**Background**

A firm overhauls machine tools and rents out exchange motors while a customer's own motor is in repair. The motors are fitted in a hurry, sprayed with coolant, knocked about in transport and moved on to the next machine. It needs a brushless permanent-magnet AC servo motor for feed axes, with a holding brake, speed feedback and an incremental encoder. Volume is 3,000 a year.

**Goals**

- 9 N m continuously at standstill in 40 °C air with no cooling air, 30 N m briefly, and 3,000 rpm.
- Hold a 5 N m gravity load with the 24 V brake supply off.
- Carry 1,000 N across the middle of the shaft end and 300 N inward, with 15,000 h of bearing life at 3,000 rpm.
- IP65. The flange may face an oil-filled gearbox.
- Encoder replaceable without disturbing the motor's bearings; brake replaceable without disturbing the winding.
- Factory cost under 650 euros.

**Constraints**

- Most machines take a motor with a 130 j6 pilot and four 11 mm holes on a 165 mm circle. Some take a 110 j6 pilot and four M8 threads on a 130 mm circle. One motor type must serve both.
- Shaft end 24 k6 x 50 mm, with an 8 mm keyway and an M8 centre thread.
- Room: 155 mm wide, 220 mm high from the flange's lower edge, 480 mm long with the shaft. The power cable leaves to the rear. Mass at most 17 kg.
- The existing amplifier feeds two phases at a time from 300 V DC, 15 A continuously and 45 A briefly. It needs three rotor-position signals and a three-phase speed voltage. The machine's control needs 1,250 lines at 5 V.
- Existing plugs: size 22 with 1 3/8-18 thread for power, and two M23 with 12 contacts.
- The maker is a motor builder with its own winding and machining. It cannot magnetise a finished rotor, and a new tool must pay back within 9,000 motors.

The designer's answer:

**What the axis asks**

The hard cases are 9 N m at standstill with no air flow, 30 N m from 45 A, and 1,000 N on the shaft end. Length and mass decide the magnets and the frame.

**Torque inside 480 mm**

1. *Samarium-cobalt magnets, 3 mm thick.* The gap from magnet to stator bore is 1.0 mm. At a remanence near 1.0 T the field is about 1.0 x 3/(3 + 1.1) = 0.73 T; I use 0.7. Ferrite at 0.4 T would need a stack about 2.5 times as long, 200 mm in place of 80. The motor would then be about 546 mm long. Neodymium is cheaper but loses more field when hot.

2. *Six poles, 18 slots, nine coils of 32 turns.* Each coil spans 60°, one full pole. Two phases carry current, so torque per ampere is 2 x 2 x 96 turns x 0.7 T x 0.080 m x 0.0375 m = 0.81 N m/A. That gives 9 N m at 11 A and 30 N m at 37 A, cold. At 3,000 rpm the voltage is 0.806 x 314 = 253 V, under the 300 V supply. With 30 turns the hot motor would need an estimated 42 A for 30 N m, over the power receptacle's brief 41 A; with 32 it needs 42 x 30/32 = 39 A. A slot then holds 64 wires, 1.09 mm thick with their enamel: 64 x 1.09² = 76 of the 107 mm² inside liner and wedge, or 71%.

3. *Magnets in four stepped rows.* Three slots per pole would cog strongly. Each row is turned 5°, a quarter of the 20° slot pitch. Skewing the stator would do the same but makes the slots harder to wind.

4. *Magnets bought magnetised and glued between low ribs on the core.* The ribs place them without a fixture. A 0.4 mm glass bandage covers them, its edges trapped under shrunk steel rings. At 3,000 rpm a magnet pulls 0.0151 kg x 0.035 m x 314² = 52 N. With every bond failed the bandage sees about 6.5 MPa. The running gap is 0.6 mm.

**Heat out without a fan**

5. *Extruded 6063-T6 housing, 139 mm square, with the stator shrunk in.* A cast iron frame of this shape adds about 4 kg to a 15 kg motor and breaks the 17 kg limit. A cast aluminium one needs a dearer tool; the cost aim favours a profile that is sawn, with its grooves already in it. The fit is 0.2 mm on 125. Aluminium outgrows steel by 0.0014 mm/K there, so it grips to about 160 °C, or 130 °C at the top of the bore's tolerance. Two pins only set the stack's angle.

6. *Slots lined with 0.25 mm polyester film.* Three thermal switches in series open at 120 °C, below the film's 130 °C class.

**One flange for two machine patterns**

7. *A 110 mm pilot with a separate 130 mm ring.* The front shield has both hole patterns. The ring half covers the M8 threads, so it stays off for the smaller pattern. Two kinds of shield would split the rental pool. The housing's corners are hollowed so that the mounting bolts can be reached.

**Shaft, bearings and brake**

8. *A 6206 in front, floating on a wave spring, and a fixed 6204 behind.* Their centres are 171 mm apart and the load acts 52 mm ahead of the front one, which carries 1,000 x 223/171 = 1,304 N. At 19.5 kN capacity that is about 18,000 h. A 6205 at 14 kN would last about 7,000 h. The rear bearing takes 304 N across and 420 N along, spring included, also for about 18,000 h.

9. *C45 shaft.* At the keyway's inner end, taken as 20 mm round, 21 N m of bending gives 27 MPa and 30 N m of torque gives 19 MPa of shear. Together, and doubled for the keyway's notch, that is 85 MPa; C45 bears about 250 in endless reversal.

10. *A bought 6.5 N m spring-applied brake between rotor and rear bearing.* The bearing wall keeps its dust away from the feedback parts. Its disc floats on splines and takes no thrust.

**Three feedback signals on one tail**

11. *Tacho and rotor-position magnets share one hub behind the bearing wall.* The tacho has nine coils round a six-pole ring. Three Hall switches read a second ring, with a steel disc between. Flats fix the magnets to each other, slots trim the board by 6° either way, and the hub turns on the shaft for timing before two screws lock it.

12. *The encoder sits on its own adapter, behind a plug-in jaw coupling without backlash.* The front hub stays clamped to the shaft and the rear one leaves with the encoder, so the unit comes off whole, at any shaft angle and with the brake shut. A bellows coupling would have to be unclamped first, with the brake energised to turn its screw into reach. On a vertical axis that lets the slide drop.

**Leads and coolant**

13. *The power connector sits on an elbow and faces the rear.* Standing upright it would leave about 60 mm of height for the plug and the cable's bend. Leads rise through one sleeved hole and end in crimp contacts. Loops beside the brake let the receptacle or the rear shield be drawn about 100 mm out. The elbow's foot stands on bare metal for the earth path.

14. *A lip seal with its open side toward the gearbox oil.* Four O-rings and five flat gaskets close the other joints.

**Making**

- Front and rear shields: gravity die cast A356, for thick flanges and turned seats.
- Feedback cover, adapter, cap and elbow: pressure die cast A380, for walls of mostly 3 to 4 mm. Draft and machining stock are allowed for.
- Laminations: progressive dies; the stator alone takes 480,000 sheets a year.
- Retainer, tacho clamp and magnetic shield: laser cut, with no tool to pay back.
- Shaft, hub, end plates and rings: turned. The shaft's k6 seats are ground.
- Brake, encoder, coupling, bearings and connectors: bought.

**Assembly and service**

1. Wind and varnish the stator; shrink it into the hot housing over the two pins.
2. Build and balance the rotor; add front bearing and brake hub.
3. Fit the brake to the rear shield, slide both on with the brake energised, and fix the rear bearing.
4. Guide the rotor in between centres, leading the wires out through the sleeve.
5. Fit front shield, seal, ring, elbow and power receptacle.
6. Fit tacho and board, time them, and close the cover.
7. Clamp the coupling's front hub to the shaft, turn the encoder's hub to match its jaws, then fit the encoder unit and the cap.

The encoder comes off without touching a bearing, with the brake shut and, on a vertical axis, the slide propped. The brake needs the feedback parts and the rear bearing off, then fresh timing.

**Check against the brief**

- 9 N m continuous: to be tested. I estimate 11.8 A and a winding at 110 °C in 40 °C air.
- 30 N m: not shown yet. It takes 37 A cold and an estimated 39 A hot, within the amplifier's 45 A but too near the receptacle's brief 41 A for an estimate. If the trial stator needs more, the stack must grow. The slot fill has to be tried.
- 3,000 rpm: met; 253 V, plus about 10 V of winding drop, out of 300 V.
- Brake: missed. It holds, 6.5 against 5 N m, but a load that can fall asks for a factor of about 2. It must become a 10 N m brake, which takes more room, mass and current. The leads' loops begin 87 mm across, close round the 84 mm brake, so a wider one needs them laid anew.
- Shaft loads and bearing life: met by calculation, about 18,000 h for each bearing against 15,000; grease life to be tested.
- IP65 and gearbox oil: to be tested. The stator pins' holes rely on sealant.
- Knocks in transport: to be tested; the elbow and the signal connectors stand out unguarded.
- Encoder and brake service: met, though the brake is a long job and the encoder is safe to change on a vertical axis only with a propped slide.
- Mounting: met for 165/130. For 130/110 the ring, held by retaining compound, must be left off or removed. Glued, it won't come off in a hurry; it must be screwed on instead.
- Shaft end: met, 24 k6 x 50 mm with an 8 mm keyway and an M8 thread.
- Room: met by the motor itself at 140 x 193 x 426 mm, with the power cable to the rear. That leaves 54 mm of length for the larger brake. The two signal connectors face upward, so their cables need some of the height that is left, about 70 mm over the feedback one. Its plug and the cable's bend have to be measured against that; if they don't fit, it needs an angled receptacle.
- Mass: met, 15.4 kg; the larger brake may add up to 1.6 kg.
- Signals and plugs: contacts and line count met; smoothness of the speed voltage to be tested.
- No rotor magnetising: met.
- Cost and tool payback: not costed. A motor has to be priced against 650 euros, and each tool against its saving over 9,000 motors. The sawn extrusion, laser-cut discs and bought units serve them.

Other weak spots are the small margin between winding temperature and film class, board plugs rated only 105 °C in a closed space, and a tacho stator that also fits over the wrong post. A heat run must measure both places: above 130 °C the slots need a class 155 film, and above 100 °C, the encoder's limit, the feedback parts need a higher rating. One post and the gap between the stator's ears must be made narrower.

The model that follows doesn't have the larger brake, the screwed-on ring or the narrower post and ear gap yet, and that holds up its release. Next:

1. Choose the brake; check its room inside the leads' loops, and the amplifier's brake output.
2. Wind a trial stator, see that 32 turns go into its slots, and measure its current at 30 N m, hot.

design.py (build123d, millimetres) builds the pieces and their assembly, and ends with product, the parts list, where each made piece names the folder of its shop programs. Its other words: bodies: what moves as one, the first standing still; joins: how the copies of a body hold; joints: a tree, each at 0 in the pose drawn; cables: drawn only; order: each copy with the way it comes from, and how far; show: about six seconds of the product at work; stands: false if it is held, hung or bolted down; mounted: what a wall, door or bench holds; part_of: the larger machine; in_place: wound, tied or threaded where it sits; yearly: how many are made in a year; spec: the ratings, loads, sizes and flows of such a product; drives: what moves each axis; tolerances: datums, sizes and fits that matter, by piece. Part 1 of 3:

FILE: design.py
"""The motor's own frame has z along the shaft, from the mounting face to the rear, and y up. Names that end in _AT are stations along it."""

import math

from build123d import *


# Shop sizes
PITCH = {2.5: 0.45, 3: 0.5, 4: 0.7, 6: 1.0, 8: 1.25}  # coarse
CLEAR = {2.5: 2.9, 3: 3.4, 4: 4.5, 6: 6.6}
DRILL_POINT = 118
STOCK, DIE_STOCK = 1.5, 0.6  # left to machine on gravity and pressure die castings
DRAFT = 1.5
LEAD = 0.5  # lead-in chamfers
SPIGOT_PLAY, REGISTER_PLAY = 0.1, 0.02  # H7/f8 for the cap; the spigots that centre a bearing or the encoder are turned to h7 under their play, in H7 bores
PRESS, SHRINK = 0.04, 0.09  # on a knurl, and on plain seats
GASKET, GASKET_T, GASKET_HOLE = 0.5, 0.6, 4.2  # squeezed, and as cut

# Front shield: IEC 60072 flange FF165 with the 110 j6 pilot of FT130
FLANGE, FLANGE_T, FLANGE_R, FLANGE_DRAFT, FLANGE_EDGE = 140, 17, 12, 1, 0.6
PILOT_D, PILOT_H, RING_D = 110, 3.5, 130
BOLT_PCD, BOLT_D = 165, 11
INNER_PCD, INNER_DEPTH = 130, 10
TIE_PCD, TIE_ANGLES, SPARE_ANGLES = 142.5, (60, 120, 240, 300), (30, 150, 210, 330)
TIE_SINK_D, TIE_SINK, TIE_DEPTH = 14, 8.5, 18
DISH_D, DISH_FLOOR, DISH_PCD, DISH_ANGLE, DISH_DEPTH = 104, 8.5, 67, 90, 4
RELIEF, RELIEF_FROM, RELIEF_ARC = 0.8, 163, 94
BOSS_D, SEAL_AT = 55, 5.5
SEAL_D, SEAL_W, SEAL_BACK_D = 47, 7, 38  # DIN 3760 A 30 x 47 x 7
WEB_AT, FRONT_HUB_D, FRONT_HUB_AT, FRONT_RIB, FRONT_RIB_AT = 15.5, 74, 35.5, 4.5, 21
SPIGOT_L, SPIGOT_WALL = 7, 5
CORD, GROOVE_W, GROOVE_DEPTH, GROOVE_FROM = 2, 2.65, 1.5, 2  # O-rings of the shields
THIN_CORD, REBATE_W, REBATE_DEPTH = 1.5, 2.1, 1.15  # O-rings of the cover and the elbow

# Bearings: bore, outside, width
FRONT_BEARING, FRONT_BEARING_AT = (30, 62, 16), 19  # 6206, floating
REAR_BEARING, REAR_BEARING_AT = (20, 47, 14), 191  # 6204, fixed
WAVE_OD, WAVE_ID, WAVE_T, WAVE_H, WAVE_PRESS = 61.6, 52.3, 0.7, 2.8, 0.3  # preloads both bearings
CIRCLIP, HUB_CIRCLIP, CIRCLIP_T, CIRCLIP_SLOT = (19, 4, 2.6, 3.6), (23.9, 4.4, 3, 4.2), 1.2, 1.3  # DIN 471 20 x 1.2 and 25 x 1.2: groove, lug, back, gap
CIRCLIP_AT = REAR_BEARING_AT + REAR_BEARING[2]
RETAINER_D, RETAINER_BORE, RETAINER_T, RETAINER_PCD, NIP = 70, 41, 3, 58, 0.2  # the bearing stands proud of its hub by the nip

# Housing
HOUSING, HOUSING_L, ARM, COVE_R = 139, 177, 92, 10
FIN_FIRST, FIN_PITCH, FIN_GAP, FIN_DEPTH, FIN_R, FINS = 30, 6, 3, 3, 1.2, 3
STATOR_D, RAW_BORE, STATOR_SHRINK = 125, 122, 0.2  # the aluminium grips the stack up to 160 C, and is under 105 C when the thermal switches open
REAR_TIE_ANGLES = SPARE_ANGLES  # in the side bands, where a key passes the receptacles
ELBOW_AT, LEAD_HOLE = 166.5, 26
SLEEVE_T, SLEEVE_L, SLEEVE_IN = 0.5, 34, 11.5  # lines the lead hole, and the elbow up past the edge where its cores meet
FOOT_RING_D, FOOT_GROOVE_W = 29, 2  # an O-ring seals the elbow, so that its foot stands on bare metal and is earthed
PLATE_L, PLATE_W, PLATE_T, PLATE_AT, PLATE_OFF, PIN_SPAN, PIN_D, PIN_L, PIN_DEPTH = 74, 40, 0.5, 69, 5.5, 69, 2, 5, 5.2
DOWEL_D, DOWEL_L, DOWEL_IN, DOWEL_DEPTH, DOWEL_ANGLE = 4, 10, 7, 8, 300

# Stator: 18 slots, nine coils of 32 turns over three slots each, three in series to a phase, in star
SHEET, SHEETS, STACK_AT = 0.5, 160, 48
STACK = SHEET * SHEETS
STATOR_BORE, SLOTS, TOOTH, SLOT_FROM, SLOT_CENTRE, SLOT_MOUTH = 75, 18, 7, 39, 49, 2.4
SLOT_HALF = math.radians(180 / SLOTS)
SLOT_R = SLOT_CENTRE * math.sin(SLOT_HALF) - TOOTH / 2
SEAMS, SEAM_D = 6, 3
STATOR_PIN_L, STATOR_PIN_R, STATOR_PINS_AT, STATOR_KEYWAY = 8, 60.3, (66, 96), (4.3, 2.5)  # two pins under the rating plate clock the stack as it drops into the hot housing
LINER_T, LINER_OUT, WEDGE_T, WEDGE_LAP, WEDGE_R = 0.25, 4, 0.5, 4.5, 1  # the wedge is a U whose legs lap the liner inside
COILS, COIL_SPAN, COIL_FIRST, JUMPER_RAMP = 9, 60, 20, 10
TURN_H, TURN_W, TAPE_T, TURN_SECTIONS = 12, 8.5, 0.25, 16  # an end turn's 64 wires fill 58% of it, and tape parts it from the other phases and from earth
END_TURN = [(0, SLOT_CENTRE, LINER_OUT), (2, 52.5, 11.5), (8.5, 54.5, 15.5), (12.5, 54.5, 16), (25.5, 53.5, 17), (35, 45, 18), (46, 44, 17.5), (58, 45, 12), (COIL_SPAN, SLOT_CENTRE, LINER_OUT)]  # angle, radius, height
SWITCH_D, SWITCH_H, SWITCH_COILS, SWITCH_SECTION = 9, 4, (1, 2, 3), 6  # a thermal switch on a rear end turn of each phase

# Rotor: six poles, each a row of four magnets that step on against cogging
CORE_D, CORE_BORE, CORE_HOLE, CORE_PCD = 67, 36, 4, 52
CORE_RIB_W, CORE_RIB_H = 5.6, 0.8  # the magnets lie between ribs
POLES, ROW, MAGNET_T, MAGNET_ARC, SKEW = 6, 4, 3, 50, 5
PACKET_L, MAGNET_PLAY = STACK / ROW, 0.4  # a magnet drops in between the next packets' ribs and the end plates, also on a short packet
MAGNET_L, ROTOR_D = PACKET_L - MAGNET_PLAY, CORE_D + 2 * MAGNET_T
PACKET_TURNS = [SKEW * (k - (ROW - 1) / 2) - 360 / POLES * k for k in range(ROW)]  # the core is four packets, each on its own pair of holes on the press's two stacking pins
BANDAGE_T = 0.4
END_T, END_L, COLLAR_D, COLLAR_BORE, COLLAR_FROM, COLLAR_LAND = 4, 8.5, 71, 65, 2.5, 1.5
BAND_D, BAND_L, BAND_LIP = 74.2, 6.5, 0.8  # the rings stand proud of the bandage

# Shaft: DIN 748 end 24 k6 x 50, DIN 6885 keyway, DIN 332 DS M8 centre hole
SHAFT_D, SHAFT_OUT, KEY_W, KEY_H, KEY_DEPTH, KEYWAY_L, KEYWAY_ANGLE = 24, 50, 8, 7, 4, 46, -22
CENTRE_D, CENTRE_DEPTH, SHOULDER_R, TAIL_CENTRE_D = 12, 19, 1, 4
SHAFT_COLLAR_D, NECK_D, NECK_AT = 39, 32, 133
BRAKE_SEAT_D, BRAKE_SEAT_AT, KEY_L, KEY_AT = 25, 164, 20, 175
TACHO_SEAT_D, TACHO_SEAT_AT = 15, 214
STUB_D, STUB_AT, STUB_LEAD, SHAFT_END_AT = 10, 262, 1.5, 289
K6, SLIP = 0.01, 0.02

# Rear shield, from the housing's end
REAR_AT = FLANGE_T + HOUSING_L
REAR_PLATE, REAR_ARM, REAR_PLATE_T = 138, 91, 4
DRUM_D, DRUM_END_D, DRUM_L, LAND_D, LAND_L = 126.8, 125.2, 47, 123, 3
RIM_D, RIM_L, DRUM_BORE, FLOOR, REAR_HUB_D = 116, 5, 109, 1, 71
FEEDBACK_ANGLE, FEEDBACK_AT, FEEDBACK_PAD, PAD_W, PAD_STOCK = 67.5, 217.5, 64, 28, 1.2
POST_PCD, POST_ANGLE, POST_W, POST_FROM, CLAMP_GAP = 92, 45, 12, 36, 0.3
EARTH_R, EARTH_ANGLE, EARTH_WAY, LUG_T, LOCK_WASHER_T = 54, 135, 230, 1.6, 0.9
POST_SPOT, POST_DEPTH, BRAKE_DEPTH, COVER_DEPTH, DOWEL_HOLE = 16, 9, 11.5, 12.5, 4.1
RIM_AT, REAR_HUB_AT = DRUM_L + RIM_L, CIRCLIP_AT - NIP - REAR_AT

# Holding brake, in a pilot of the rear shield; its disc floats on the splines of a hub that is fast on the shaft
BRAKE_D, BRAKE_L, BRAKE_PCD, BRAKE_BORE, BRAKE_SLEEVE, BRAKE_PILOT = 84, 34, 74, 44, 7, 1.5
BRAKE_FLANGE, BRAKE_DISC, BRAKE_PLATE, BRAKE_GAP, BRAKE_SINK = 4, 4, 4, 0.2, 4
BRAKE_HUB_D, BRAKE_HUB_L, SPLINES, SPLINE_D, SPLINE_W, SPLINE_L, SPLINE_PLAY = 38, 22, 20, 42, 3, 9, 0.03
BRAKE_SOCKET_ANGLE, BRAKE_SOCKET_AT = 40, 163
EARTH_AT = REAR_AT - SPIGOT_L
BRAKE_AT, HUB_CIRCLIP_AT = EARTH_AT + BRAKE_PILOT, BRAKE_SEAT_AT + BRAKE_HUB_L

# Tacho and commutation sensor: flats set the two magnets to each other, the posts set the stack to the board, and the hub is turned on the shaft to time them all
TACHO_AT, TACHO_SHEETS, TACHO_D, TACHO_BORE, TACHO_YOKE = 220, 20, 80, 42, 69
TACHO_TEETH, TACHO_TOOTH, TACHO_SHOE, TACHO_MOUTH = 9, 5, 2, 3
TACHO_L = SHEET * TACHO_SHEETS
TACHO_TURN, EAR_W, EAR_GAP = 0, 3, 11.4  # two ears straddle a post, and put the tacho's phases 30 electrical degrees off the stator's, so that each state of the Hall switches lies on the flat top of one phase
TACHO_COIL_FROM, TACHO_COIL_L, TACHO_COIL_T, TACHO_WIRE = 24, 9, 3.5, 0.8
TACHO_MAGNET, HALL_MAGNET, HALL_MAGNET_AT = (30, 41, 8), (24, 41, 4), 243.5
HUB_COLLAR_D, HUB_L, HUB_FLAT, SET_SCREW_AT, SET_SCREW_ANGLES = 34, 45, 0.8, 255.5, (150, 240)
HUB_ANGLE = KEYWAY_ANGLE + 720 / POLES  # as timed: the flats in line with a north pole of the rotor
CLAMP_BORE, DISC_D, DISC_T, SCREEN_BORE, LUG_R, STANDOFF = 72, 86, 2, 43, 5.5, 8
CLAMP_AT = TACHO_AT + TACHO_L
POST_TOP = CLAMP_AT - CLAMP_GAP - REAR_AT
SCREEN_AT = CLAMP_AT + DISC_T + STANDOFF
BOARD_AT, BOARD_T, BOARD_BORE, BOARD_HOLE, BOARD_FLAT = SCREEN_AT + DISC_T + STANDOFF, 1.6, 27, 4.3, 38
BOARD_LUG_R, BOARD_TRIM = 4.5, 6  # the board turns either way in its slots
TACHO_LEAD_ANGLE, HALL_R, HALL_ANGLES = 200, 17.5, (270, 310, 230)  # U, V, W: each switches 30 electrical degrees after its phase's voltage passes zero
SOCKET_PITCH, SOCKET_L, SOCKET_H, PLUG_IN, PLUG_OUT = 2, 7.3, 4.8, 5, 1.8  # Molex Micro-Latch
SOCKETS = {"feedback": (FEEDBACK_ANGLE, ("GND", "STAR", "TACHO_W", "TACHO_V", "TACHO_U", "HALL_W", "HALL_V", "HALL_U", "GND", "SUPPLY")),
           "tacho": (TACHO_LEAD_ANGLE, ("TACHO_W", "TACHO_V", "TACHO_U", "STAR"))}  # angle on the board, and signals from pin 1

# Feedback cover
COVER_AT = REAR_AT + DRUM_L
COVER_D, COVER_END_D, COVER_L = 123, 120.4, 32.5
COVER_WALL, COVER_PCD, COVER_SEAT, COVER_BOSS_R, COVER_WELL = 3.5, 103, 10, 6, 7.6

# Encoder adapter
ADAPTER_AT = COVER_AT + COVER_L + GASKET
ADAPTER_D, ADAPTER_T, CONE_D, CONE_L, WAIST_D, ADAPTER_L = 120, 4, 115, 40, 89, 46.5
POCKETS, POCKET_W, POCKET_D, POCKET_ANGLE, SPINE_W, SPINE_D = 6, 21, 91.4, 45, 6, 101
ADAPTER_PCD, ADAPTER_ANGLE, ADAPTER_SPIGOT_D, ADAPTER_SPIGOT_L, ADAPTER_BORE, WALL = 106, 105, 88, 12, 82, 3.5  # the spigot is in the cover before the coupling's halves meet
ADAPTER_DEPTH, CAP_DEPTH = 8.7, 8.2

# Encoder with the 58 mm synchro flange, and its coupling
ENCODER_AT, ENCODER_D, ENCODER_L, ENCODER_PILOT_D, ENCODER_PILOT_L, ENCODER_PCD = 313, 58, 33, 50, 3, 42
ENCODER_SHAFT_D, ENCODER_SHAFT_L, ENCODER_HOLE, ENCODER_SOCKET_R = 6, 10, 28, 12
COUPLING_D, COUPLING_L, COUPLING_HUB, COUPLING_SLIT, COUPLING_SCREW_OFF, COUPLING_SEAT = 25, 34, 11, 0.6, 9, 2.5
JAW_L, SPIDER_D, SPIDER_BORE, SPIDER_ARM, SPIDER_T = 11, 14, 8.5, 5, 10
COUPLING_AT = ENCODER_AT - 0.5 - COUPLING_L  # its front hub stands clear of the feedback cover, where a key reaches the screw

# Encoder cap
CAP_AT = ADAPTER_AT + ADAPTER_L + GASKET
CAP_T, CAP_L, CAP_CORE_D, CAP_END_D, CAP_CONE_D, CAP_WALL = 5, 55, 69.6, 64, 87, 3
CAP_SPIGOT_D, CAP_SPIGOT_L, CAP_BORE, CAP_PCD = 68, 4.7, 62.8, 78.5
RIB_W, RIB_FIRST, RIB_PITCH, RIBS, SADDLE_HALF, SADDLE_FLAT = 4, 24, 15, 6, 54, 35
SIGNAL_ANGLE, SIGNAL_AT, SIGNAL_PAD, SIGNAL_WALL = 112, 362.5, 30.5, 7
PAD_SHIFT, PAD_RAMP = 2, 2.5  # the pad is faced from just before the flange, and a ramp inside carries the wall round its step

# Signal receptacles: M23 x 1, 12 contacts, square flange
M23_D, M23_H, M23_THREAD_L, M23_NECK_D, M23_BORE, M23_FLANGE, M23_FLANGE_T, M23_SPAN, M23_HOLE, M23_TAIL = 23, 20.5, 8, 21, 20, 25, 2.5, 19.8, 19, 6
M23_DEPTH, M23_SCREW_DEPTH = 13, 3.8  # the screw holes are blind

# Power elbow, from the middle of its foot, z up and y to the rear
FOOT, FOOT_T, FOOT_R, FOOT_SPAN, ELBOW_DRAFT = 42, 8, 4, 31, 1
FOOT_TILT, FOOT_DEPTHS, FOOT_SPARE, FOOT_SINK_D, FOOT_BORE, FOOT_PIN, MOUTH_CORNER = 20, (7.1, 6.7), 1.1, 9, 27, (12.2, 14.6), 6
COLUMN, COLUMN_H, COLUMN_R, FLUTE_R, FLUTE_OFF = 36, 52, 2, 10.5, 19
MOUTH_H, MOUTH_FROM, MOUTH_TO, MOUTH_EDGE, FOOT_EDGE = 33, 23, 30, 1.5, 0.8
MOUTH_D, MOUTH_BORE, MOUTH_DEPTH = 29, 32.4, 8.5  # cored, and bored for the receptacle's barrel
# Power receptacle: MIL-DTL-5015 shell size 22, thread 1 3/8-18
MS_FLANGE, MS_FLANGE_T, MS_SPAN, MS_D, MS_L, MS_BORE, MS_TAIL_D, MS_TAIL, MS_CRIMPS = 41.3, 3, 31.8, 34.9, 20, 31, 31.75, 8, 14
POWER_PIN_R, SMALL_PIN, MS_DEPTH = 7, 6.7, 5.3

ON, UNDER = (Align.CENTER, Align.CENTER, Align.MIN), (Align.CENTER, Align.CENTER, Align.MAX)
OUTWARD = (Align.MIN, Align.CENTER)
FLIP = Rot(180, 0, 0)


def polar(r, angle, z=0):
    return Vector(r * math.cos(math.radians(angle)), r * math.sin(math.radians(angle)), z)


def radial(angle, r, z):
    """A place on the circumference, its z pointing outward."""
    return Rot(0, 0, angle) * Pos(r, 0, z) * Rot(0, 90, 0)


def taper(length, angle=DRAFT):
    return length * math.tan(math.radians(angle))


def outline(*corners, plane=Plane.XY):
    """A closed sketch through corners (u, v), or (u, v, radius) where one is rounded."""
    with BuildSketch(plane) as sketch:
        with BuildLine():
            Polyline(*[c[:2] for c in corners], close=True)
        make_face()
        for radius in {c[2] for c in corners if len(c) == 3}:
            fillet([v for v in sketch.vertices() if any(c[2:] == (radius,) and math.dist(c[:2], (v.X, v.Y)) < 1e-4 for c in corners)], radius)
    return sketch.sketch


def section(*corners):
    """Half the section of a round piece, through corners (radius, z)."""
    return outline(*corners, plane=Plane.XZ)


def tube(bore, outside, low, high):
    return section((bore / 2, low), (outside / 2, low), (outside / 2, high), (bore / 2, high))


def point_of(d):
    return d / 2 / math.tan(math.radians(DRILL_POINT / 2))


def drilled(d, depth):
    """A blind hole down from z = 0, with the drill's point."""
    with BuildPart() as hole:
        revolve(section((0, 0), (d / 2, 0), (d / 2, -depth), (0, -depth - point_of(d))), Axis.Z)
    return hole.part


def core_of(d):
    return round(d - PITCH[d] + 0.001, 2 if d < 3 else 1)


def drill_depth(d, depth):
    return depth + 2 * PITCH[d]


def tapped(d, depth):
    """A blind tapped hole down from z = 0."""
    with BuildPart() as hole:
        Cylinder(d / 2, depth, align=UNDER)
        add(drilled(core_of(d), drill_depth(d, depth)))
    return hole.part


def boss(length, width, radius, low, high, angle=1.2):
    """A cast boss with draft, from x = 0 outward."""
    with BuildPart() as block:
        for z, less in ((low, 0), (high, taper(abs(high - low), angle))):
            with BuildSketch(Plane.XY.offset(z)):
                with Locations((length / 2, 0)):
                    RectangleRounded(length - 2 * less, width - 2 * less, radius - less)
        loft(ruled=True)
    return block.part


def four_ways(eighth):
    """The corners of a figure with four like sides, from those between its x axis and its diagonal, the last on the diagonal."""
    quarter = eighth + [(c[1], c[0], *c[2:]) for c in eighth[-2::-1]]
    return [(c[0] * cos - c[1] * sin, c[0] * sin + c[1] * cos, *c[2:]) for cos, sin in ((1, 0), (0, 1), (-1, 0), (0, -1)) for c in quarter]


# ---------------------------------------------------------------- the body


def front_shield_casting():
    """The seal's boss is cast solid, as the foot of the feeder."""
    pilot, spigot, hub, seat, dish, boss = PILOT_D / 2 + STOCK, STATOR_D / 2 + STOCK, FRONT_HUB_D / 2, FRONT_BEARING[1] / 2 - STOCK, DISH_D / 2, BOSS_D / 2
    parting, lip, rim = FLANGE_T + STOCK, FLANGE_T + SPIGOT_L, STATOR_D / 2 - SPIGOT_WALL
    seat_floor = FRONT_BEARING_AT - WAVE_H + STOCK
    with BuildPart() as shield:
        with BuildSketch(Plane.XY.offset(parting)):
            RectangleRounded(FLANGE, FLANGE, FLANGE_R)
        extrude(amount=-parting - STOCK, taper=FLANGE_DRAFT)
        Cylinder(STATOR_D / 2, 3 * parting, mode=Mode.SUBTRACT)
        revolve(section((0, SEAL_AT), (boss - 0.3, SEAL_AT, 0.8), (boss + 0.6, DISH_FLOOR, 2),
                        (dish - 0.4, DISH_FLOOR, 2), (dish + 0.3, -PILOT_H - STOCK), (pilot - 0.2, -PILOT_H - STOCK), (pilot, -STOCK, 2), (spigot, -STOCK), (spigot, parting), (spigot - 0.3, lip),
                        (rim + 0.4, lip), (rim, WEB_AT, 2), (hub + 1, WEB_AT, 3), (hub, FRONT_HUB_AT + STOCK), (seat + 0.3, FRONT_HUB_AT + STOCK), (seat - 0.4, seat_floor, 1), (0, seat_floor)), Axis.Z)
        with BuildPart(mode=Mode.PRIVATE) as relief:  # a shallow bay in the wall of the dish
            revolve(section((dish - 3, DISH_FLOOR - 0.5), (dish - 0.4 + RELIEF, DISH_FLOOR - 0.5, 2), (dish + 0.3 + RELIEF, -PILOT_H - STOCK), (dish - 3, -PILOT_H - STOCK)), Axis.Z, RELIEF_ARC)
        with Locations(Rot(0, 0, RELIEF_FROM)):
            add(relief.part, mode=Mode.SUBTRACT)
        with BuildSketch(Plane.XY.offset(WEB_AT - 1)):  # ribs from the bearing hub to the spigot
            with PolarLocations(hub - 1, 6):
                Rectangle(rim - hub + 3, FRONT_RIB, align=OUTWARD)
        extrude(amount=FRONT_RIB_AT - WEB_AT + 1, taper=2 * DRAFT)
    return shield.part


def front_shield_cuts():
    """The turned seats, as corners (radius, z) from their free ends."""
    pilot, spigot, seat, seal, back = PILOT_D / 2, (STATOR_D - REGISTER_PLAY) / 2, (FRONT_BEARING[1] + SLIP) / 2, SEAL_D / 2, SEAL_BACK_D / 2
    lip, seal_floor, seat_floor = FLANGE_T + SPIGOT_L, SEAL_AT + SEAL_W, FRONT_BEARING_AT - WAVE_H
    return {"seal seat": [(seal + 1, SEAL_AT - 1), (seal, SEAL_AT + 1), (seal, seal_floor), (back, seal_floor)],
            "pilot": [(pilot - LEAD, -PILOT_H), (pilot, LEAD - PILOT_H), (pilot, 0)],
            "spigot": [(spigot - LEAD, lip), (spigot, lip - 1), (spigot, FLANGE_T)],
            "bearing seat": [(seat + LEAD, FRONT_HUB_AT), (seat, FRONT_HUB_AT - LEAD), (seat, seat_floor), (back, seat_floor)]}


def make_front_shield():
    seal, pilot, spigot, seat = front_shield_cuts().values()
    groove = FLANGE_T + GROOVE_FROM
    with BuildPart() as shield:
        add(front_shield_casting())
        revolve(section(*seal[::-1], (seal[0][0], -PILOT_H), *pilot, (FLANGE, 0), (FLANGE, FLANGE_T), *spigot[::-1], (spigot[0][0], FRONT_HUB_AT), *seat), Axis.Z, mode=Mode.INTERSECT)
        revolve(tube(STATOR_D - 2 * GROOVE_DEPTH, STATOR_D + 2, groove, groove + GROOVE_W), Axis.Z, mode=Mode.SUBTRACT)
        chamfer(shield.faces().filter_by(Plane.XY).filter_by_position(Axis.Z, -0.1, 0.1)[0].outer_wire().edges(), FLANGE_EDGE)
        with Locations(FLIP):
            with PolarLocations(BOLT_PCD / 2, 4, 45):
                Hole(BOLT_D / 2, FLANGE_T + 1)
            with PolarLocations(INNER_PCD / 2, 4, 45):
                add(tapped(8, INNER_DEPTH), mode=Mode.SUBTRACT)
            with Locations(*[polar(TIE_PCD / 2, a) for a in TIE_ANGLES + SPARE_ANGLES]):
                CounterBoreHole(CLEAR[6] / 2, TIE_SINK_D / 2, TIE_SINK, FLANGE_T + 1)
        with Locations(*[Pos(polar(DISH_PCD / 2, DISH_ANGLE + 120 * k, DISH_FLOOR)) * FLIP for k in range(3)]):
            add(tapped(4, DISH_DEPTH), mode=Mode.SUBTRACT)
    return shield.part


def centring_ring_cuts():
    bore, outside = (PILOT_D + SLIP) / 2, RING_D / 2  # IEC 60072 pilot 130 j6; the ring slips on, so that it keeps its size
    return {"outside": [(outside - LEAD, PILOT_H), (outside, PILOT_H - LEAD), (outside, 0)], "bore": [(bore + LEAD, 0), (bore, LEAD), (bore, PILOT_H)]}


def make_centring_ring():
    outside, bore = centring_ring_cuts().values()
    with BuildPart() as ring:
        revolve(section(*outside, *bore), Axis.Z)
    return ring.part


def housing_corners():
    """The extruded profile: a flat band between three grooves a side, and hollowed corners for the mounting bolts."""
    top, floor, corners = HOUSING / 2, HOUSING / 2 - FIN_DEPTH, []
    for k in range(FINS):
        low, high = FIN_FIRST + k * FIN_PITCH - FIN_GAP / 2, FIN_FIRST + k * FIN_PITCH + FIN_GAP / 2
        corners += [(top, low, FIN_R), (floor, low, FIN_R), (floor, high, FIN_R), (top, high, FIN_R)]
    return four_ways(corners + [(top, ARM / 2, FIN_R), (ARM / 2, ARM / 2, COVE_R)])


def foot_screws(z):
    """Where the elbow's screws cross height z over its foot's underside, y to the rear. The rear pair leans out, for a straight driver to pass the neck."""
    lean = taper(FOOT_T - z, FOOT_TILT)
    return [Pos(side * FOOT_SPAN / 2, -FOOT_SPAN / 2, z) for side in (-1, 1)] + [Pos(side * (FOOT_SPAN / 2 - lean), FOOT_SPAN / 2, z) * Rot(0, side * FOOT_TILT, 0) for side in (-1, 1)]


def on_top(station):
    """A place on the housing's top band: z up, y to the rear."""
    return Plane(origin=(0, HOUSING / 2, station), x_dir=(-1, 0, 0), z_dir=(0, 1, 0)).location


def foot_holes():
    """Mouth and depth of the blind threads for the elbow's screws, on the top band. The leaning pair starts a little above it."""
    front, rear, above = *FOOT_DEPTHS, 0.8
    mouths = foot_screws(0)[:2] + [p * Pos(0, 0, above) for p in foot_screws(0)[2:]]
    return [(on_top(ELBOW_AT - FLANGE_T) * p, depth) for p, depth in zip(mouths, (front, front, rear + above, rear + above))]


def plate_pins():
    return [Pos(0, side * PIN_SPAN / 2) for side in (-1, 1)]


def housing_cuts():
    bore, raw, shoulder, register = STATOR_D / 2, RAW_BORE / 2, STACK_AT + STACK - FLANGE_T, HOUSING_L - SPIGOT_L - 1
    return {"stator bore": [(bore + LEAD, 0), (bore, 1), (bore, shoulder), (raw, shoulder)], "rear register": [(bore + LEAD, HOUSING_L), (bore, HOUSING_L - 1), (bore, register), (raw, register)]}


def make_housing():
    bore, register = housing_cuts().values()
    with BuildPart() as housing:
        extrude(outline(*housing_corners()), amount=HOUSING_L, dir=(0, 0, 1))
        revolve(section((0, 0), *bore, *register[::-1], (0, HOUSING_L)), Axis.Z, mode=Mode.SUBTRACT)
        with Locations(*[Pos(polar(TIE_PCD / 2, a)) * FLIP for a in TIE_ANGLES], *[Pos(polar(TIE_PCD / 2, a, HOUSING_L)) for a in REAR_TIE_ANGLES]):
            add(tapped(6, TIE_DEPTH), mode=Mode.SUBTRACT)
        with Locations(polar(TIE_PCD / 2, DOWEL_ANGLE, HOUSING_L)):
            add(drilled(DOWEL_D, DOWEL_DEPTH), mode=Mode.SUBTRACT)
        with Locations(on_top(ELBOW_AT - FLANGE_T)):
            CounterSinkHole(LEAD_HOLE / 2, LEAD_HOLE / 2 + LEAD, HOUSING / 4, 90)
        with BuildSketch(on_top(ELBOW_AT - FLANGE_T)):
            Circle(FOOT_RING_D / 2 + FOOT_GROOVE_W)
            Circle(FOOT_RING_D / 2, mode=Mode.SUBTRACT)
        extrude(amount=-REBATE_DEPTH, mode=Mode.SUBTRACT)
        for place, depth in foot_holes():
            with Locations(place):
                Cylinder(2, depth, align=UNDER, mode=Mode.SUBTRACT)
                add(drilled(core_of(4), depth + FOOT_SPARE), mode=Mode.SUBTRACT)
        with Locations(*[on_top(station - FLANGE_T) for station in STATOR_PINS_AT]):
            Cylinder(DOWEL_D / 2, STATOR_PIN_L, align=UNDER, mode=Mode.SUBTRACT)
        with Locations(on_top(PLATE_AT - FLANGE_T) * Pos(-PLATE_OFF, 0)):
            with Locations(*plate_pins()):
                add(drilled(PIN_D, PIN_DEPTH), mode=Mode.SUBTRACT)
    return housing.part


def make_rating_plate():
    with BuildPart() as plate:
        with BuildSketch():
            RectangleRounded(PLATE_W, PLATE_L, 0.5)
            with Locations(*plate_pins()):
                Circle(PIN_D / 2 + 0.15, mode=Mode.SUBTRACT)
        extrude(amount=PLATE_T)
    return plate.part


def rear_shield_casting():
    """The shaft's passage is cast shut, as the foot of the feeder."""
    spigot, seat, hub, bore = STATOR_D / 2 + STOCK, REAR_BEARING[1] / 2 - STOCK, REAR_HUB_D / 2, DRUM_BORE / 2
    face, seat_floor, hub_end, top = -SPIGOT_L - STOCK, REAR_BEARING_AT - REAR_AT + STOCK, CIRCLIP_AT - REAR_AT + STOCK, RIM_AT + STOCK
    with BuildPart() as shield:
        loft([outline(*four_ways([(REAR_PLATE / 2 - less, REAR_ARM / 2 - less, 3 - less), (REAR_ARM / 2 - less, REAR_ARM / 2 - less, COVE_R + less)]), plane=Plane.XY.offset(z))
              for z, less in ((-STOCK, 0), (REAR_PLATE_T, taper(REAR_PLATE_T + STOCK)))], ruled=True)  # the plate follows the housing's outline
        Cylinder(RIM_D / 2, DRUM_L, mode=Mode.SUBTRACT)
        revolve(section((0, face), (spigot - 0.3, face), (spigot, -STOCK), (spigot, REAR_PLATE_T), (DRUM_D / 2, REAR_PLATE_T, 0.5), (DRUM_END_D / 2, DRUM_L + STOCK), (RIM_D / 2 + STOCK, DRUM_L + STOCK), (RIM_D / 2 + STOCK - 0.2, top),
                        (bore + 1.2, top), (bore, FLOOR, 3), (hub + 0.5, FLOOR, 3), (hub, hub_end), (seat + 0.3, hub_end), (seat - 0.2, seat_floor, 1), (0, seat_floor)), Axis.Z)
        with BuildPart():  # bosses for the cover's screws
            with PolarLocations(COVER_PCD / 2 - COVER_BOSS_R - 0.5, 4):
                add(boss(4 * COVER_BOSS_R, 2 * COVER_BOSS_R + 1, COVER_BOSS_R - 1, FLOOR - 1, top))
            Cylinder(RIM_D / 2, top, align=ON, mode=Mode.INTERSECT)
        with PolarLocations(POST_FROM, 4, POST_ANGLE):  # posts that carry the tacho
            add(boss(bore + 5 - POST_FROM, POST_W, 2, FLOOR - 1, CLAMP_AT - REAR_AT + STOCK))
        with PolarLocations(hub - 4, 4, POST_ANGLE):  # ribs from the posts to the hub
            add(boss(POST_FROM - hub + 10, POST_W + 1, 1, FLOOR - 1, hub_end))
        with PolarLocations(RIM_D / 2, 1, FEEDBACK_ANGLE):  # pad of the feedback receptacle
            add(boss(FEEDBACK_PAD + PAD_STOCK + 0.3 - RIM_D / 2, PAD_W + 1, 1, REAR_PLATE_T - 1, FEEDBACK_AT - REAR_AT + PAD_W / 2))
    return shield.part


def rear_shield_cuts():
    spigot, hole, seat, rim, tacho = (STATOR_D - REGISTER_PLAY) / 2, RETAINER_BORE / 2, REAR_BEARING[1] / 2, (RIM_D - REGISTER_PLAY) / 2, (TACHO_D + 0.1) / 2
    seat_floor, ledge, pilot, pilot_floor = REAR_BEARING_AT - REAR_AT, TACHO_AT - REAR_AT, (BRAKE_D + 3 * SLIP) / 2, BRAKE_AT - REAR_AT
    return {"spigot": [(spigot - LEAD, -SPIGOT_L), (spigot, 1 - SPIGOT_L), (spigot, 0)],
            "brake pilot": [(pilot + 0.3, -SPIGOT_L), (pilot, 0.3 - SPIGOT_L), (pilot, pilot_floor), (hole, pilot_floor)],
            "rim": [(rim - LEAD, RIM_AT), (rim, RIM_AT - LEAD), (rim, DRUM_L), (LAND_D / 2, DRUM_L), (LAND_D / 2, DRUM_L - LAND_L)],
            "tacho seat": [(tacho + 3, POST_TOP + 3 - LEAD), (tacho, POST_TOP - LEAD), (tacho, ledge), (POST_FROM, ledge)],
            "bearing seat": [(POST_FROM, REAR_HUB_AT), (seat + LEAD, REAR_HUB_AT), (seat, REAR_HUB_AT - LEAD), (seat, seat_floor), (hole, seat_floor)]}


def make_rear_shield():
    spigot, pilot, rim, tacho, seat = rear_shield_cuts().values()
    with BuildPart() as shield:
        add(rear_shield_casting())
        revolve(section(*spigot, (FLANGE, 0), (FLANGE, DRUM_L - LAND_L), *rim[::-1], (tacho[0][0], RIM_AT), *tacho, *seat, *pilot[::-1]), Axis.Z, mode=Mode.INTERSECT)
        revolve(tube(STATOR_D - 2 * GROOVE_DEPTH, STATOR_D + 2, -GROOVE_FROM - GROOVE_W, -GROOVE_FROM), Axis.Z, mode=Mode.SUBTRACT)
        with Locations(*[polar(TIE_PCD / 2, a, REAR_PLATE_T) for a in REAR_TIE_ANGLES]):
            Cylinder(CLEAR[6] / 2, REAR_PLATE_T, align=UNDER, mode=Mode.SUBTRACT)
        with Locations(polar(TIE_PCD / 2, DOWEL_ANGLE, REAR_PLATE_T)):
            Cylinder(DOWEL_HOLE / 2, REAR_PLATE_T, align=UNDER, mode=Mode.SUBTRACT)
        with Locations(*[Pos(p) * FLIP for p in [*brake_holes(), earth_hole()]]):
            add(tapped(4, BRAKE_DEPTH), mode=Mode.SUBTRACT)
        with Locations((0, 0, REAR_HUB_AT)):
            with PolarLocations(RETAINER_PCD / 2, 3):
                add(tapped(4, POST_DEPTH), mode=Mode.SUBTRACT)
        with Locations((0, 0, POST_TOP)):
            with PolarLocations(POST_PCD / 2, 4, POST_ANGLE):
                Cylinder(POST_SPOT / 2, 2 * STOCK, align=ON, mode=Mode.SUBTRACT)
                add(tapped(4, POST_DEPTH), mode=Mode.SUBTRACT)
        with Locations((0, 0, RIM_AT)):
            with PolarLocations(COVER_PCD / 2, 4):
                add(tapped(4, COVER_DEPTH), mode=Mode.SUBTRACT)
        with Locations(radial(FEEDBACK_ANGLE, FEEDBACK_PAD, FEEDBACK_AT - REAR_AT)):
            Box(PAD_W + 2, 2 * PAD_W, 3, align=ON, mode=Mode.SUBTRACT)
            Cylinder(M23_HOLE / 2, M23_DEPTH, align=UNDER, mode=Mode.SUBTRACT)
            with GridLocations(M23_SPAN, M23_SPAN, 2, 2):
                add(tapped(2.5, M23_SCREW_DEPTH), mode=Mode.SUBTRACT)
    return shield.part


def brake_holes():
    return [polar(BRAKE_PCD / 2, POST_ANGLE + 90 * k, BRAKE_AT - REAR_AT) for k in range(4)]


def earth_hole():
    return polar(EARTH_R, EARTH_ANGLE, EARTH_AT - REAR_AT)


def cover_casting():
    outside, end, opening, back = COVER_D / 2, COVER_END_D / 2, ADAPTER_SPIGOT_D / 2 - DIE_STOCK, COVER_L + DIE_STOCK
    bore, ceiling = RIM_D / 2 - DIE_STOCK, COVER_L - COVER_WALL
    with BuildPart() as cover:
        revolve(section((bore, -DIE_STOCK), (outside, -DIE_STOCK), (end, back), (opening + 0.2, back), (opening, ceiling), (bore - 0.9, ceiling, 1.5)), Axis.Z)
        with BuildSketch(Plane.XY.offset(ceiling + 1)):  # tubes round its own screws
            with PolarLocations(COVER_PCD / 2, 4):
                Circle(COVER_BOSS_R + 0.7)
                Rectangle(COVER_BOSS_R + 1.2, 2 * COVER_BOSS_R + 1.4, align=OUTWARD)
        extrude(amount=RIM_L - ceiling - 1, taper=DRAFT)
        with BuildSketch(Plane.XY.offset(ceiling + 1)):  # bosses for the adapter's screws
            with PolarLocations(ADAPTER_PCD / 2, 3, ADAPTER_ANGLE):
                Circle(4.5)
                Rectangle(5.5, 9, align=OUTWARD)
        extrude(amount=-11, taper=2 * DRAFT)
        with Locations((0, 0, COVER_SEAT)):
            with PolarLocations(COVER_PCD / 2, 4):
                Cone(COVER_WELL / 2, COVER_WELL / 2 + 0.8, back - COVER_SEAT, align=ON, mode=Mode.SUBTRACT)
    return cover.part


def cover_cuts():
    bore, opening, floor = RIM_D / 2, ADAPTER_SPIGOT_D / 2, RIM_L + 0.4
    rebate = bore + REBATE_DEPTH
    return {"register": [(rebate + 0.3, 0), (rebate, LEAD), (rebate, REBATE_W), (bore, REBATE_W), (bore, floor), (opening, floor)],
            "opening": [(opening + LEAD, COVER_L), (opening, COVER_L - LEAD), (opening, COVER_L - COVER_WALL - 1)]}


def make_feedback_cover():
    register, opening = cover_cuts().values()
    with BuildPart() as cover:
        add(cover_casting())
        revolve(section(*register[::-1], (COVER_D, 0), (COVER_D, COVER_L), *opening), Axis.Z, mode=Mode.INTERSECT)
        with Locations((0, 0, COVER_SEAT)):
            with PolarLocations(COVER_PCD / 2, 4):
                Cylinder(CLEAR[4] / 2, COVER_SEAT, align=UNDER, mode=Mode.SUBTRACT)
        with Locations((0, 0, COVER_L)):
            with PolarLocations(ADAPTER_PCD / 2, 3, ADAPTER_ANGLE):
                add(tapped(4, ADAPTER_DEPTH), mode=Mode.SUBTRACT)
    return cover.part


def pocket_bar(width, low):
    """A bar along x that narrows with the draft from the adapter's waist down to low."""
    top, half = CONE_L + 1, width / 2 + 1
    with BuildPart() as bar:
        extrude(outline((-half, top), (half, top), (half - taper(top - low), low), (taper(top - low) - half, low), plane=Plane.YZ), amount=ADAPTER_D / 2, dir=(1, 0, 0))
    return bar.part


def adapter_casting():
    outside, waist, spigot, bore, cone = ADAPTER_D / 2, WAIST_D / 2, ADAPTER_SPIGOT_D / 2 + DIE_STOCK, ADAPTER_BORE / 2, CONE_D / 2
    seat, back = ENCODER_AT - ADAPTER_AT, ADAPTER_L + DIE_STOCK
    ledge, pilot, socket, hole = seat + ENCODER_PILOT_L - 0.5, ENCODER_PILOT_D / 2 - DIE_STOCK, CAP_SPIGOT_D / 2 - DIE_STOCK, ENCODER_HOLE / 2
    with BuildPart() as wedges:  # the cone, less six pockets
        revolve(section((bore + 1, ADAPTER_T - 1), (cone + 0.36, ADAPTER_T - 1), (waist, CONE_L), (bore + 1, CONE_L)), Axis.Z)
        with PolarLocations(bore - 5, POCKETS, POCKET_ANGLE):
            add(pocket_bar(POCKET_W, 1), mode=Mode.SUBTRACT)
    with BuildPart() as spines:  # a low rib in every other pocket that leads to one of the cap's screws
        with BuildSketch(Plane.XY.offset(ADAPTER_T - 1)):
            with PolarLocations(bore + 1, 3, POCKET_ANGLE):
                Rectangle(12, SPINE_W, align=OUTWARD)
        extrude(amount=CONE_L - ADAPTER_T, taper=DRAFT)
        revolve(section((0, 0), (SPINE_D / 2, 0), (waist, CONE_L), (0, CONE_L)), Axis.Z, mode=Mode.INTERSECT)
    with BuildPart() as hollows:  # the wedges are cored from the front
        revolve(section((0, -ADAPTER_SPIGOT_L), (cone - WALL + 0.4, -ADAPTER_SPIGOT_L), (cone - WALL - 0.2, ADAPTER_T), (waist - WALL + 2.3, CONE_L - 7, 1), (0, CONE_L - 7)), Axis.Z)
        with PolarLocations(bore - 5, POCKETS, POCKET_ANGLE):
            add(pocket_bar(POCKET_W + 2 * WALL, -ADAPTER_SPIGOT_L - 2), mode=Mode.SUBTRACT)
    with BuildPart() as adapter:
        revolve(section((bore, -ADAPTER_SPIGOT_L), (spigot - 0.25, -ADAPTER_SPIGOT_L), (spigot, -DIE_STOCK), (outside + 0.1, -DIE_STOCK), (outside - 0.1, ADAPTER_T, 1.5), (POCKET_D / 2, ADAPTER_T, 1), (waist, CONE_L), (waist - 0.2, back),
                        (socket + 0.1, back), (socket - 0.1, ledge + DIE_STOCK), (pilot + 0.1, ledge + DIE_STOCK), (pilot, seat + DIE_STOCK), (hole + 0.2, seat + DIE_STOCK), (hole, seat - WALL),
                        (pilot + WALL, seat - WALL, 1), (pilot + WALL + 1, ledge - WALL + 0.5, 1), (bore - 1.2, ledge - WALL + 0.5, 1.5)), Axis.Z)
        add(wedges.part)
        add(spines.part)
        add(hollows.part, mode=Mode.SUBTRACT)
        with BuildSketch(Plane.XY.offset(ledge - 2)):  # bosses for the cap's screws
            with PolarLocations(CAP_PCD / 2, 3, POCKET_ANGLE):
                Circle(4.2)
        extrude(amount=-5.5, taper=2 * DRAFT)
        with Locations((0, 0, back)):
            with PolarLocations(CAP_PCD / 2, 3, POCKET_ANGLE):
                Cone(1.2, 1.6, CAP_DEPTH, align=UNDER, mode=Mode.SUBTRACT)  # cored leads for the drill
    return adapter.part


def adapter_cuts():
    spigot, pilot, socket = (ADAPTER_SPIGOT_D - REGISTER_PLAY) / 2, (ENCODER_PILOT_D + SLIP) / 2, CAP_SPIGOT_D / 2
    seat = ENCODER_AT - ADAPTER_AT
    ledge = seat + ENCODER_PILOT_L - 0.5
    return {"spigot": [(spigot - LEAD, -ADAPTER_SPIGOT_L), (spigot, LEAD - ADAPTER_SPIGOT_L), (spigot, 0)],
            "encoder seat": [(socket + LEAD, ADAPTER_L), (socket, ADAPTER_L - LEAD), (socket, ledge), (pilot + LEAD, ledge), (pilot, ledge - LEAD), (pilot, seat), (ENCODER_HOLE / 2, seat)]}


def make_encoder_adapter():
    spigot, seat = adapter_cuts().values()
    with BuildPart() as adapter:
        add(adapter_casting())
        revolve(section((0, -ADAPTER_SPIGOT_L), *spigot, (ADAPTER_D, 0), (ADAPTER_D, ADAPTER_L), *seat, (0, seat[-1][1])), Axis.Z, mode=Mode.INTERSECT)
        with PolarLocations(ADAPTER_PCD / 2, 3, ADAPTER_ANGLE):
            Cylinder(CLEAR[4] / 2, ADAPTER_T, align=ON, mode=Mode.SUBTRACT)
        with Locations((0, 0, ENCODER_AT - ADAPTER_AT)):
            with PolarLocations(ENCODER_PCD / 2, 3, SIGNAL_ANGLE):
                Cylinder(CLEAR[4] / 2, WALL, align=UNDER, mode=Mode.SUBTRACT)
        with Locations((0, 0, ADAPTER_L)):
            with PolarLocations(CAP_PCD / 2, 3, POCKET_ANGLE):
                add(tapped(4, CAP_DEPTH), mode=Mode.SUBTRACT)
    return adapter.part

def cap_casting():
    waist, core, end, spigot, bore = WAIST_D / 2, CAP_CORE_D / 2, CAP_END_D / 2, CAP_SPIGOT_D / 2 + DIE_STOCK, CAP_BORE / 2
    ceiling, pad_from, middle = CAP_L - CAP_WALL, SIGNAL_AT - CAP_AT - PAD_W / 2, POCKET_ANGLE + 60
    with BuildPart() as ribs:  # thin ribs, and a saddle round the receptacle, all under one cone
        with BuildSketch(Plane.XY.offset(CAP_T - 1)):
            with Locations(*[Rot(0, 0, middle + 180 + side * (RIB_FIRST + k * RIB_PITCH)) * Pos(end - 6, 0) for side in (-1, 1) for k in range(RIBS)]):
                Rectangle(waist - end + 9, RIB_W, align=OUTWARD)
            Polygon((0, 0), *[tuple(polar(2 * waist, middle + a))[:2] for a in (-SADDLE_HALF, 0, SADDLE_HALF)], align=None)
        extrude(amount=ceiling - CAP_T + 1, taper=FLANGE_DRAFT)
        revolve(section((0, CAP_T - 1), (CAP_CONE_D / 2 + 0.25, CAP_T - 1), (end - 0.1, ceiling), (0, ceiling)), Axis.Z, mode=Mode.INTERSECT)
    with BuildPart() as cap:
        revolve(section((0, -CAP_SPIGOT_L), (spigot - 0.15, -CAP_SPIGOT_L), (spigot, -DIE_STOCK), (waist, -DIE_STOCK), (waist - 0.3, CAP_T, 0.6), (core, CAP_T, 0.8), (end - 0.2, CAP_L, 2), (0, CAP_L)), Axis.Z)
        add(ribs.part)
        with BuildSketch(Plane.XY.offset(pad_from - 1)):  # pad of the receptacle
            with PolarLocations(end / 2, 1, SIGNAL_ANGLE):
                RectangleRounded(end / 2 + 2, PAD_W + 1.5, 2, align=OUTWARD)
        extrude(amount=CAP_L - pad_from + 1, taper=DRAFT)
        flat = outline((SADDLE_FLAT, CAP_T), (waist + 1, CAP_T), (waist + 1, CAP_L + 1), (SIGNAL_PAD + 0.4, CAP_L + 1), (SIGNAL_PAD + 1, pad_from), (SADDLE_FLAT - 1, pad_from - 1), plane=Plane.XZ.rotated((0, 0, SIGNAL_ANGLE)))
        extrude(flat, amount=waist, both=True, mode=Mode.SUBTRACT)
        with BuildPart(mode=Mode.SUBTRACT):  # the room for the encoder, with a flat behind the pad
            revolve(section((0, -CAP_SPIGOT_L), (bore, -CAP_SPIGOT_L), (end - CAP_WALL + 0.2, ceiling, 1.5), (0, ceiling)), Axis.Z)
            ramp = (SIGNAL_PAD - PAD_RAMP, pad_from - 1), (SIGNAL_PAD + PAD_RAMP, pad_from - 1 - 2 * PAD_RAMP)
            flat = outline((SIGNAL_PAD - SIGNAL_WALL + 0.7, pad_from - 1), *ramp, (waist, CAP_L), (SIGNAL_PAD - SIGNAL_WALL, CAP_L), plane=Plane.XZ.rotated((0, 0, SIGNAL_ANGLE)))
            extrude(flat, amount=waist, both=True, mode=Mode.SUBTRACT)
        with BuildPart(mode=Mode.SUBTRACT):  # the saddle is hollow, and the spigot stops short of it
            revolve(section((0, -CAP_SPIGOT_L), (CAP_CONE_D / 2 - WALL + 0.3, -CAP_SPIGOT_L), (CAP_CONE_D / 2 - WALL, CAP_T), (end - CAP_WALL - 1, ceiling - 3), (0, ceiling - 3)), Axis.Z)
            with BuildSketch(Plane.XY.offset(-CAP_SPIGOT_L)):
                Polygon((0, 0), *[tuple(polar(2 * waist, middle + a))[:2] for a in (4 - SADDLE_HALF, 0, SADDLE_HALF - 4)], align=None)
            extrude(amount=CAP_L, taper=DRAFT, mode=Mode.INTERSECT)
            flat = outline((SADDLE_FLAT - WALL, -DIE_STOCK), (waist, -DIE_STOCK), (waist, CAP_L), (SIGNAL_PAD - SIGNAL_WALL - 1, CAP_L), (SIGNAL_PAD - SIGNAL_WALL, pad_from - 2), (SADDLE_FLAT - WALL - 1, pad_from - 4), plane=Plane.XZ.rotated((0, 0, SIGNAL_ANGLE)))
            extrude(flat, amount=waist, both=True, mode=Mode.SUBTRACT)
    return cap.part


def cap_cuts():
    spigot = (CAP_SPIGOT_D - SPIGOT_PLAY) / 2
    return {"spigot": [(spigot - LEAD, -CAP_SPIGOT_L), (spigot, LEAD - CAP_SPIGOT_L), (spigot, 0)]}


def make_encoder_cap():
    with BuildPart() as cap:
        add(cap_casting())
        revolve(section(*cap_cuts()["spigot"], (WAIST_D, 0), (WAIST_D, -CAP_SPIGOT_L)), Axis.Z, mode=Mode.SUBTRACT)
        with PolarLocations(CAP_PCD / 2, 3, POCKET_ANGLE):
            Cylinder(CLEAR[4] / 2, CAP_T, align=ON, mode=Mode.SUBTRACT)
        with Locations(radial(SIGNAL_ANGLE, SIGNAL_PAD, SIGNAL_AT - CAP_AT + PAD_SHIFT)):
            Box(PAD_W + 2, 2 * PAD_W, 3, align=ON, mode=Mode.SUBTRACT)
        with Locations(radial(SIGNAL_ANGLE, SIGNAL_PAD, SIGNAL_AT - CAP_AT)):
            Cylinder(M23_HOLE / 2, M23_DEPTH, align=UNDER, mode=Mode.SUBTRACT)
            with GridLocations(M23_SPAN, M23_SPAN, 2, 2):
                add(tapped(2.5, M23_SCREW_DEPTH), mode=Mode.SUBTRACT)
    return cap.part


def mouth():
    """The middle of the elbow's rear face, z pointing to the rear."""
    return Pos(0, MOUTH_TO, MOUTH_H) * Rot(-90, 0, 0)


def foot_heads():
    """The seats of the elbow's screws; the rear pair lies on a slope that rises from the foot's edge."""
    rise = (FOOT - FOOT_SPAN) / 2 * math.sin(math.radians(FOOT_TILT))
    return [place * Pos(0, 0, rise * (k > 1)) for k, place in enumerate(foot_screws(FOOT_T))]


def elbow_cores():
    """The two slides of the elbow's die, which meet in a mitre: one up through the foot, one in through the mouth."""
    mitre, high = Plane(origin=(0, 0, MOUTH_H), z_dir=(0, 1, 1)), COLUMN_H + DIE_STOCK
    with BuildPart() as bore:
        with Locations((0, 0, -DIE_STOCK)):
            Cone(FOOT_BORE / 2, FOOT_BORE / 2 - taper(high), high, align=ON)
    with BuildPart() as upright:
        add(bore.part)
        split(bisect_by=mitre, keep=Keep.BOTTOM)
        with Locations(*[(side * FOOT_PIN[0], FOOT_PIN[1], -DIE_STOCK) for side in (-1, 1)]):  # pins that core the roof of the foot
            Cone(2.4, 1.9, FOOT_T - 1, align=ON)
    with BuildPart() as level:
        for y in (MOUTH_TO + DIE_STOCK, -FOOT_BORE / 2):
            half = MOUTH_D / 2 - taper(MOUTH_TO - y)
            with BuildSketch(Plane.XZ.offset(-y)) as room:  # round below, square above
                with Locations((0, MOUTH_H)):
                    Circle(half)
                    Rectangle(2 * half, half, align=(Align.CENTER, Align.MIN))
                fillet([v for v in room.vertices() if abs(v.X) > half - 0.1 and v.Y > MOUTH_H + half - 0.1], MOUTH_CORNER)
        loft(ruled=True)
        with BuildPart(mode=Mode.INTERSECT):  # its nose follows the bore
            add(bore.part)
            Box(FOOT, FOOT, high, align=(Align.CENTER, Align.MIN, Align.MIN))
        split(bisect_by=mitre, keep=Keep.TOP)
    return upright.part, level.part


def elbow_casting():
    half, foot, flange = COLUMN / 2, FOOT / 2, MS_FLANGE / 2
    lean, roof = taper(foot, ELBOW_DRAFT), taper(foot / 2, FOOT_TILT)
    plan = outline((0, -foot), (foot, lean - foot, FOOT_R), (foot, foot - lean, FOOT_R), (0, foot), plane=Plane.XY.offset(-DIE_STOCK))
    with BuildPart() as column:  # half of it; the die parts in the middle
        extrude(outline((-half, 1), (half, 1), (half, COLUMN_H), (-half, COLUMN_H), plane=Plane.YZ), amount=half, dir=(1, 0, 0), taper=ELBOW_DRAFT)
        with Locations((FLUTE_OFF, -FLUTE_OFF), (FLUTE_OFF, FLUTE_OFF)):
            Cylinder(FLUTE_R, 2 * COLUMN_H, align=ON, mode=Mode.SUBTRACT)
        with BuildSketch(Plane.XZ.offset(-MOUTH_FROM - 1)):  # the neck, round below
            with BuildLine():
                Polyline((half, MOUTH_H), (half, COLUMN_H - taper(half, ELBOW_DRAFT)), (0, COLUMN_H), (0, MOUTH_H - half))
                RadiusArc((0, MOUTH_H - half), (half, MOUTH_H), -half - 0.5)
            make_face()
        extrude(amount=MOUTH_FROM - 4)
        fillet([e for e in column.edges() if e.bounding_box().min.X > 1 and e.bounding_box().max.Y < -half / 3 and e.bounding_box().size.Z > half], COLUMN_R)
        fillet([e for e in column.edges() if e.bounding_box().min.Z > COLUMN_H - 1 and e.bounding_box().max.X > 1 and e.bounding_box().min.Y < MOUTH_FROM], COLUMN_R - 0.5)
    with BuildPart() as elbow:
        add(column.part)
        with BuildPart() as plate:  # the foot
            extrude(plan, amount=foot, dir=(0, 0, 1))
            extrude(outline((0, -DIE_STOCK), (foot, -DIE_STOCK), (foot, FOOT_T), (0, FOOT_T + lean), plane=Plane.XZ), amount=foot, both=True, mode=Mode.INTERSECT)
            fillet([e for e in plate.faces().sort_by(Axis.Z)[-1].edges() if e.center().X > 1], FOOT_EDGE)
        with BuildPart():  # a roof for the rear screws
            extrude(plan, amount=foot, dir=(0, 0, 1))
            extrude(outline((0, 0), (foot, 0), (foot, FOOT_T), (foot / 2, FOOT_T + roof), (0, FOOT_T + roof + lean), plane=Plane.XZ.offset(-foot)), amount=foot - FLUTE_OFF + FLUTE_R + 0.5, dir=(0, -1, 0), mode=Mode.INTERSECT)
        with BuildPart() as square:  # the flange of the mouth
            extrude(outline((0, MOUTH_H - flange), (flange, MOUTH_H - flange + lean, FOOT_R), (flange, MOUTH_H + flange - lean, FOOT_R), (0, MOUTH_H + flange), plane=Plane.XZ.offset(-half)), amount=foot, dir=(0, 1, 0))
            extrude(outline((0, MOUTH_FROM), (foot, MOUTH_FROM + 2 * lean), (foot, MOUTH_TO + DIE_STOCK), (0, MOUTH_TO + DIE_STOCK)), amount=2 * COLUMN_H, dir=(0, 0, 1), mode=Mode.INTERSECT)
            fillet([e for e in square.faces().sort_by(Axis.Y)[0].edges() if e.center().X > 1], MOUTH_EDGE)
        mirror(about=Plane.YZ)
        add(elbow_cores(), mode=Mode.SUBTRACT)
    return elbow.part


def make_power_elbow():
    with BuildPart() as elbow:
        add(elbow_casting())
        Box(2 * FOOT, 2 * FOOT, 2, align=UNDER, mode=Mode.SUBTRACT)
        with Locations(mouth()):
            Box(2 * MS_FLANGE, 2 * MS_FLANGE, 2, align=ON, mode=Mode.SUBTRACT)
            Cylinder(MOUTH_BORE / 2, MOUTH_DEPTH, align=UNDER, mode=Mode.SUBTRACT)
            with GridLocations(MS_SPAN, MS_SPAN, 2, 2):
                add(tapped(3, MS_DEPTH), mode=Mode.SUBTRACT)
        with BuildPart(mode=Mode.PRIVATE) as hole:
            revolve(section((0, 0.5), (FOOT_SINK_D / 2 + 0.5, 0.5), (CLEAR[4] / 2, (CLEAR[4] - FOOT_SINK_D) / 2), (CLEAR[4] / 2, -2 * FOOT_T), (0, -2 * FOOT_T)), Axis.Z)
        with Locations(*foot_heads()):
            add(hole.part, mode=Mode.SUBTRACT)
    return elbow.part


def square_gasket(size, radius, bore, holes, hole):
    with BuildPart() as gasket:
        with BuildSketch():
            RectangleRounded(size, size, radius)
            Circle(bore / 2, mode=Mode.SUBTRACT)
            with Locations(*holes):
                Circle(hole / 2, mode=Mode.SUBTRACT)
        extrude(amount=GASKET_T)
    return gasket.part


def corners_of(span):
    return [(x * span / 2, y * span / 2) for x in (-1, 1) for y in (-1, 1)]


def make_power_gasket():
    return square_gasket(MS_FLANGE, FOOT_R, MOUTH_BORE, corners_of(MS_SPAN), CLEAR[3])


def make_signal_gasket():
    return square_gasket(M23_FLANGE, 2.5, M23_HOLE, corners_of(M23_SPAN), CLEAR[2.5])


def round_gasket(outside, bore, pcd, angle):
    with BuildPart() as gasket:
        with BuildSketch():
            Circle(outside / 2)
            Circle(bore / 2, mode=Mode.SUBTRACT)
            with PolarLocations(pcd / 2, 3, angle):
                Circle(GASKET_HOLE / 2, mode=Mode.SUBTRACT)
        extrude(amount=GASKET_T)
    return gasket.part


def make_adapter_gasket():
    return round_gasket(ADAPTER_D, ADAPTER_SPIGOT_D + 0.2, ADAPTER_PCD, ADAPTER_ANGLE)


def make_cap_gasket():
    return round_gasket(WAIST_D, CAP_SPIGOT_D + 0.2, CAP_PCD, POCKET_ANGLE)


# ---------------------------------------------------------------- stator and rotor


def slot_side(x, inset=0):
    """Half the width of a stator slot at x from the axis: the teeth have parallel sides."""
    return x * math.tan(SLOT_HALF) - (TOOTH / 2 + inset) / math.cos(SLOT_HALF)


def slot_shape(start, inset=0):
    """A stator slot from start outward, with its round floor, less inset all round."""
    r = SLOT_R - inset
    touch = (SLOT_CENTRE - r * math.sin(SLOT_HALF), r * math.cos(SLOT_HALF))
    with BuildSketch() as slot:
        with BuildLine():
            Polyline(touch, (start, slot_side(start, inset)), (start, -slot_side(start, inset)), (touch[0], -touch[1]))
            ThreePointArc((touch[0], -touch[1]), (SLOT_CENTRE + r, 0), touch)
        make_face()
    return slot.sketch


def make_stator_lamination():
    slot = slot_shape(SLOT_FROM)
    with BuildPart() as lamination:
        with BuildSketch():
            Circle((STATOR_D + STATOR_SHRINK) / 2)
            Circle(STATOR_BORE / 2, mode=Mode.SUBTRACT)
            with PolarLocations(0, SLOTS):
                add(slot, mode=Mode.SUBTRACT)
            with PolarLocations(STATOR_BORE / 2, SLOTS):
                Rectangle(4, SLOT_MOUTH, mode=Mode.SUBTRACT)
            with PolarLocations(STATOR_D / 2, SEAMS, 180 / SLOTS):  # notches for the stack's weld seams
                Circle(SEAM_D / 2, mode=Mode.SUBTRACT)
            with Locations((0, STATOR_D / 2)):  # keyway, behind a tooth
                Rectangle(STATOR_KEYWAY[0], 2 * STATOR_KEYWAY[1], mode=Mode.SUBTRACT)
        extrude(amount=SHEET)
    return lamination.part


def make_slot_liner():
    outer, inner = slot_shape(SLOT_FROM), slot_shape(SLOT_FROM - 1, LINER_T)
    with BuildPart() as liner:
        with BuildSketch():
            add(outer)
            add(inner, mode=Mode.SUBTRACT)
        extrude(amount=STACK + 2 * LINER_OUT)
    return liner.part


def wedge_shape(inset):
    """The part of a lined slot that the wedge's U takes in, less inset."""
    start, end = SLOT_FROM + inset, SLOT_FROM + WEDGE_LAP
    narrow, wide = slot_side(start, LINER_T + inset), slot_side(end, LINER_T + inset)
    return outline((start, narrow, WEDGE_R - inset), (start, -narrow, WEDGE_R - inset), (end, -wide), (end, wide))


def make_slot_wedge():
    outer, inner = wedge_shape(0), wedge_shape(WEDGE_T)
    with BuildPart() as wedge:
        with BuildSketch():
            add(outer)
            add(inner, mode=Mode.SUBTRACT)
        extrude(amount=STACK + 2 * LINER_OUT)
    return wedge.part
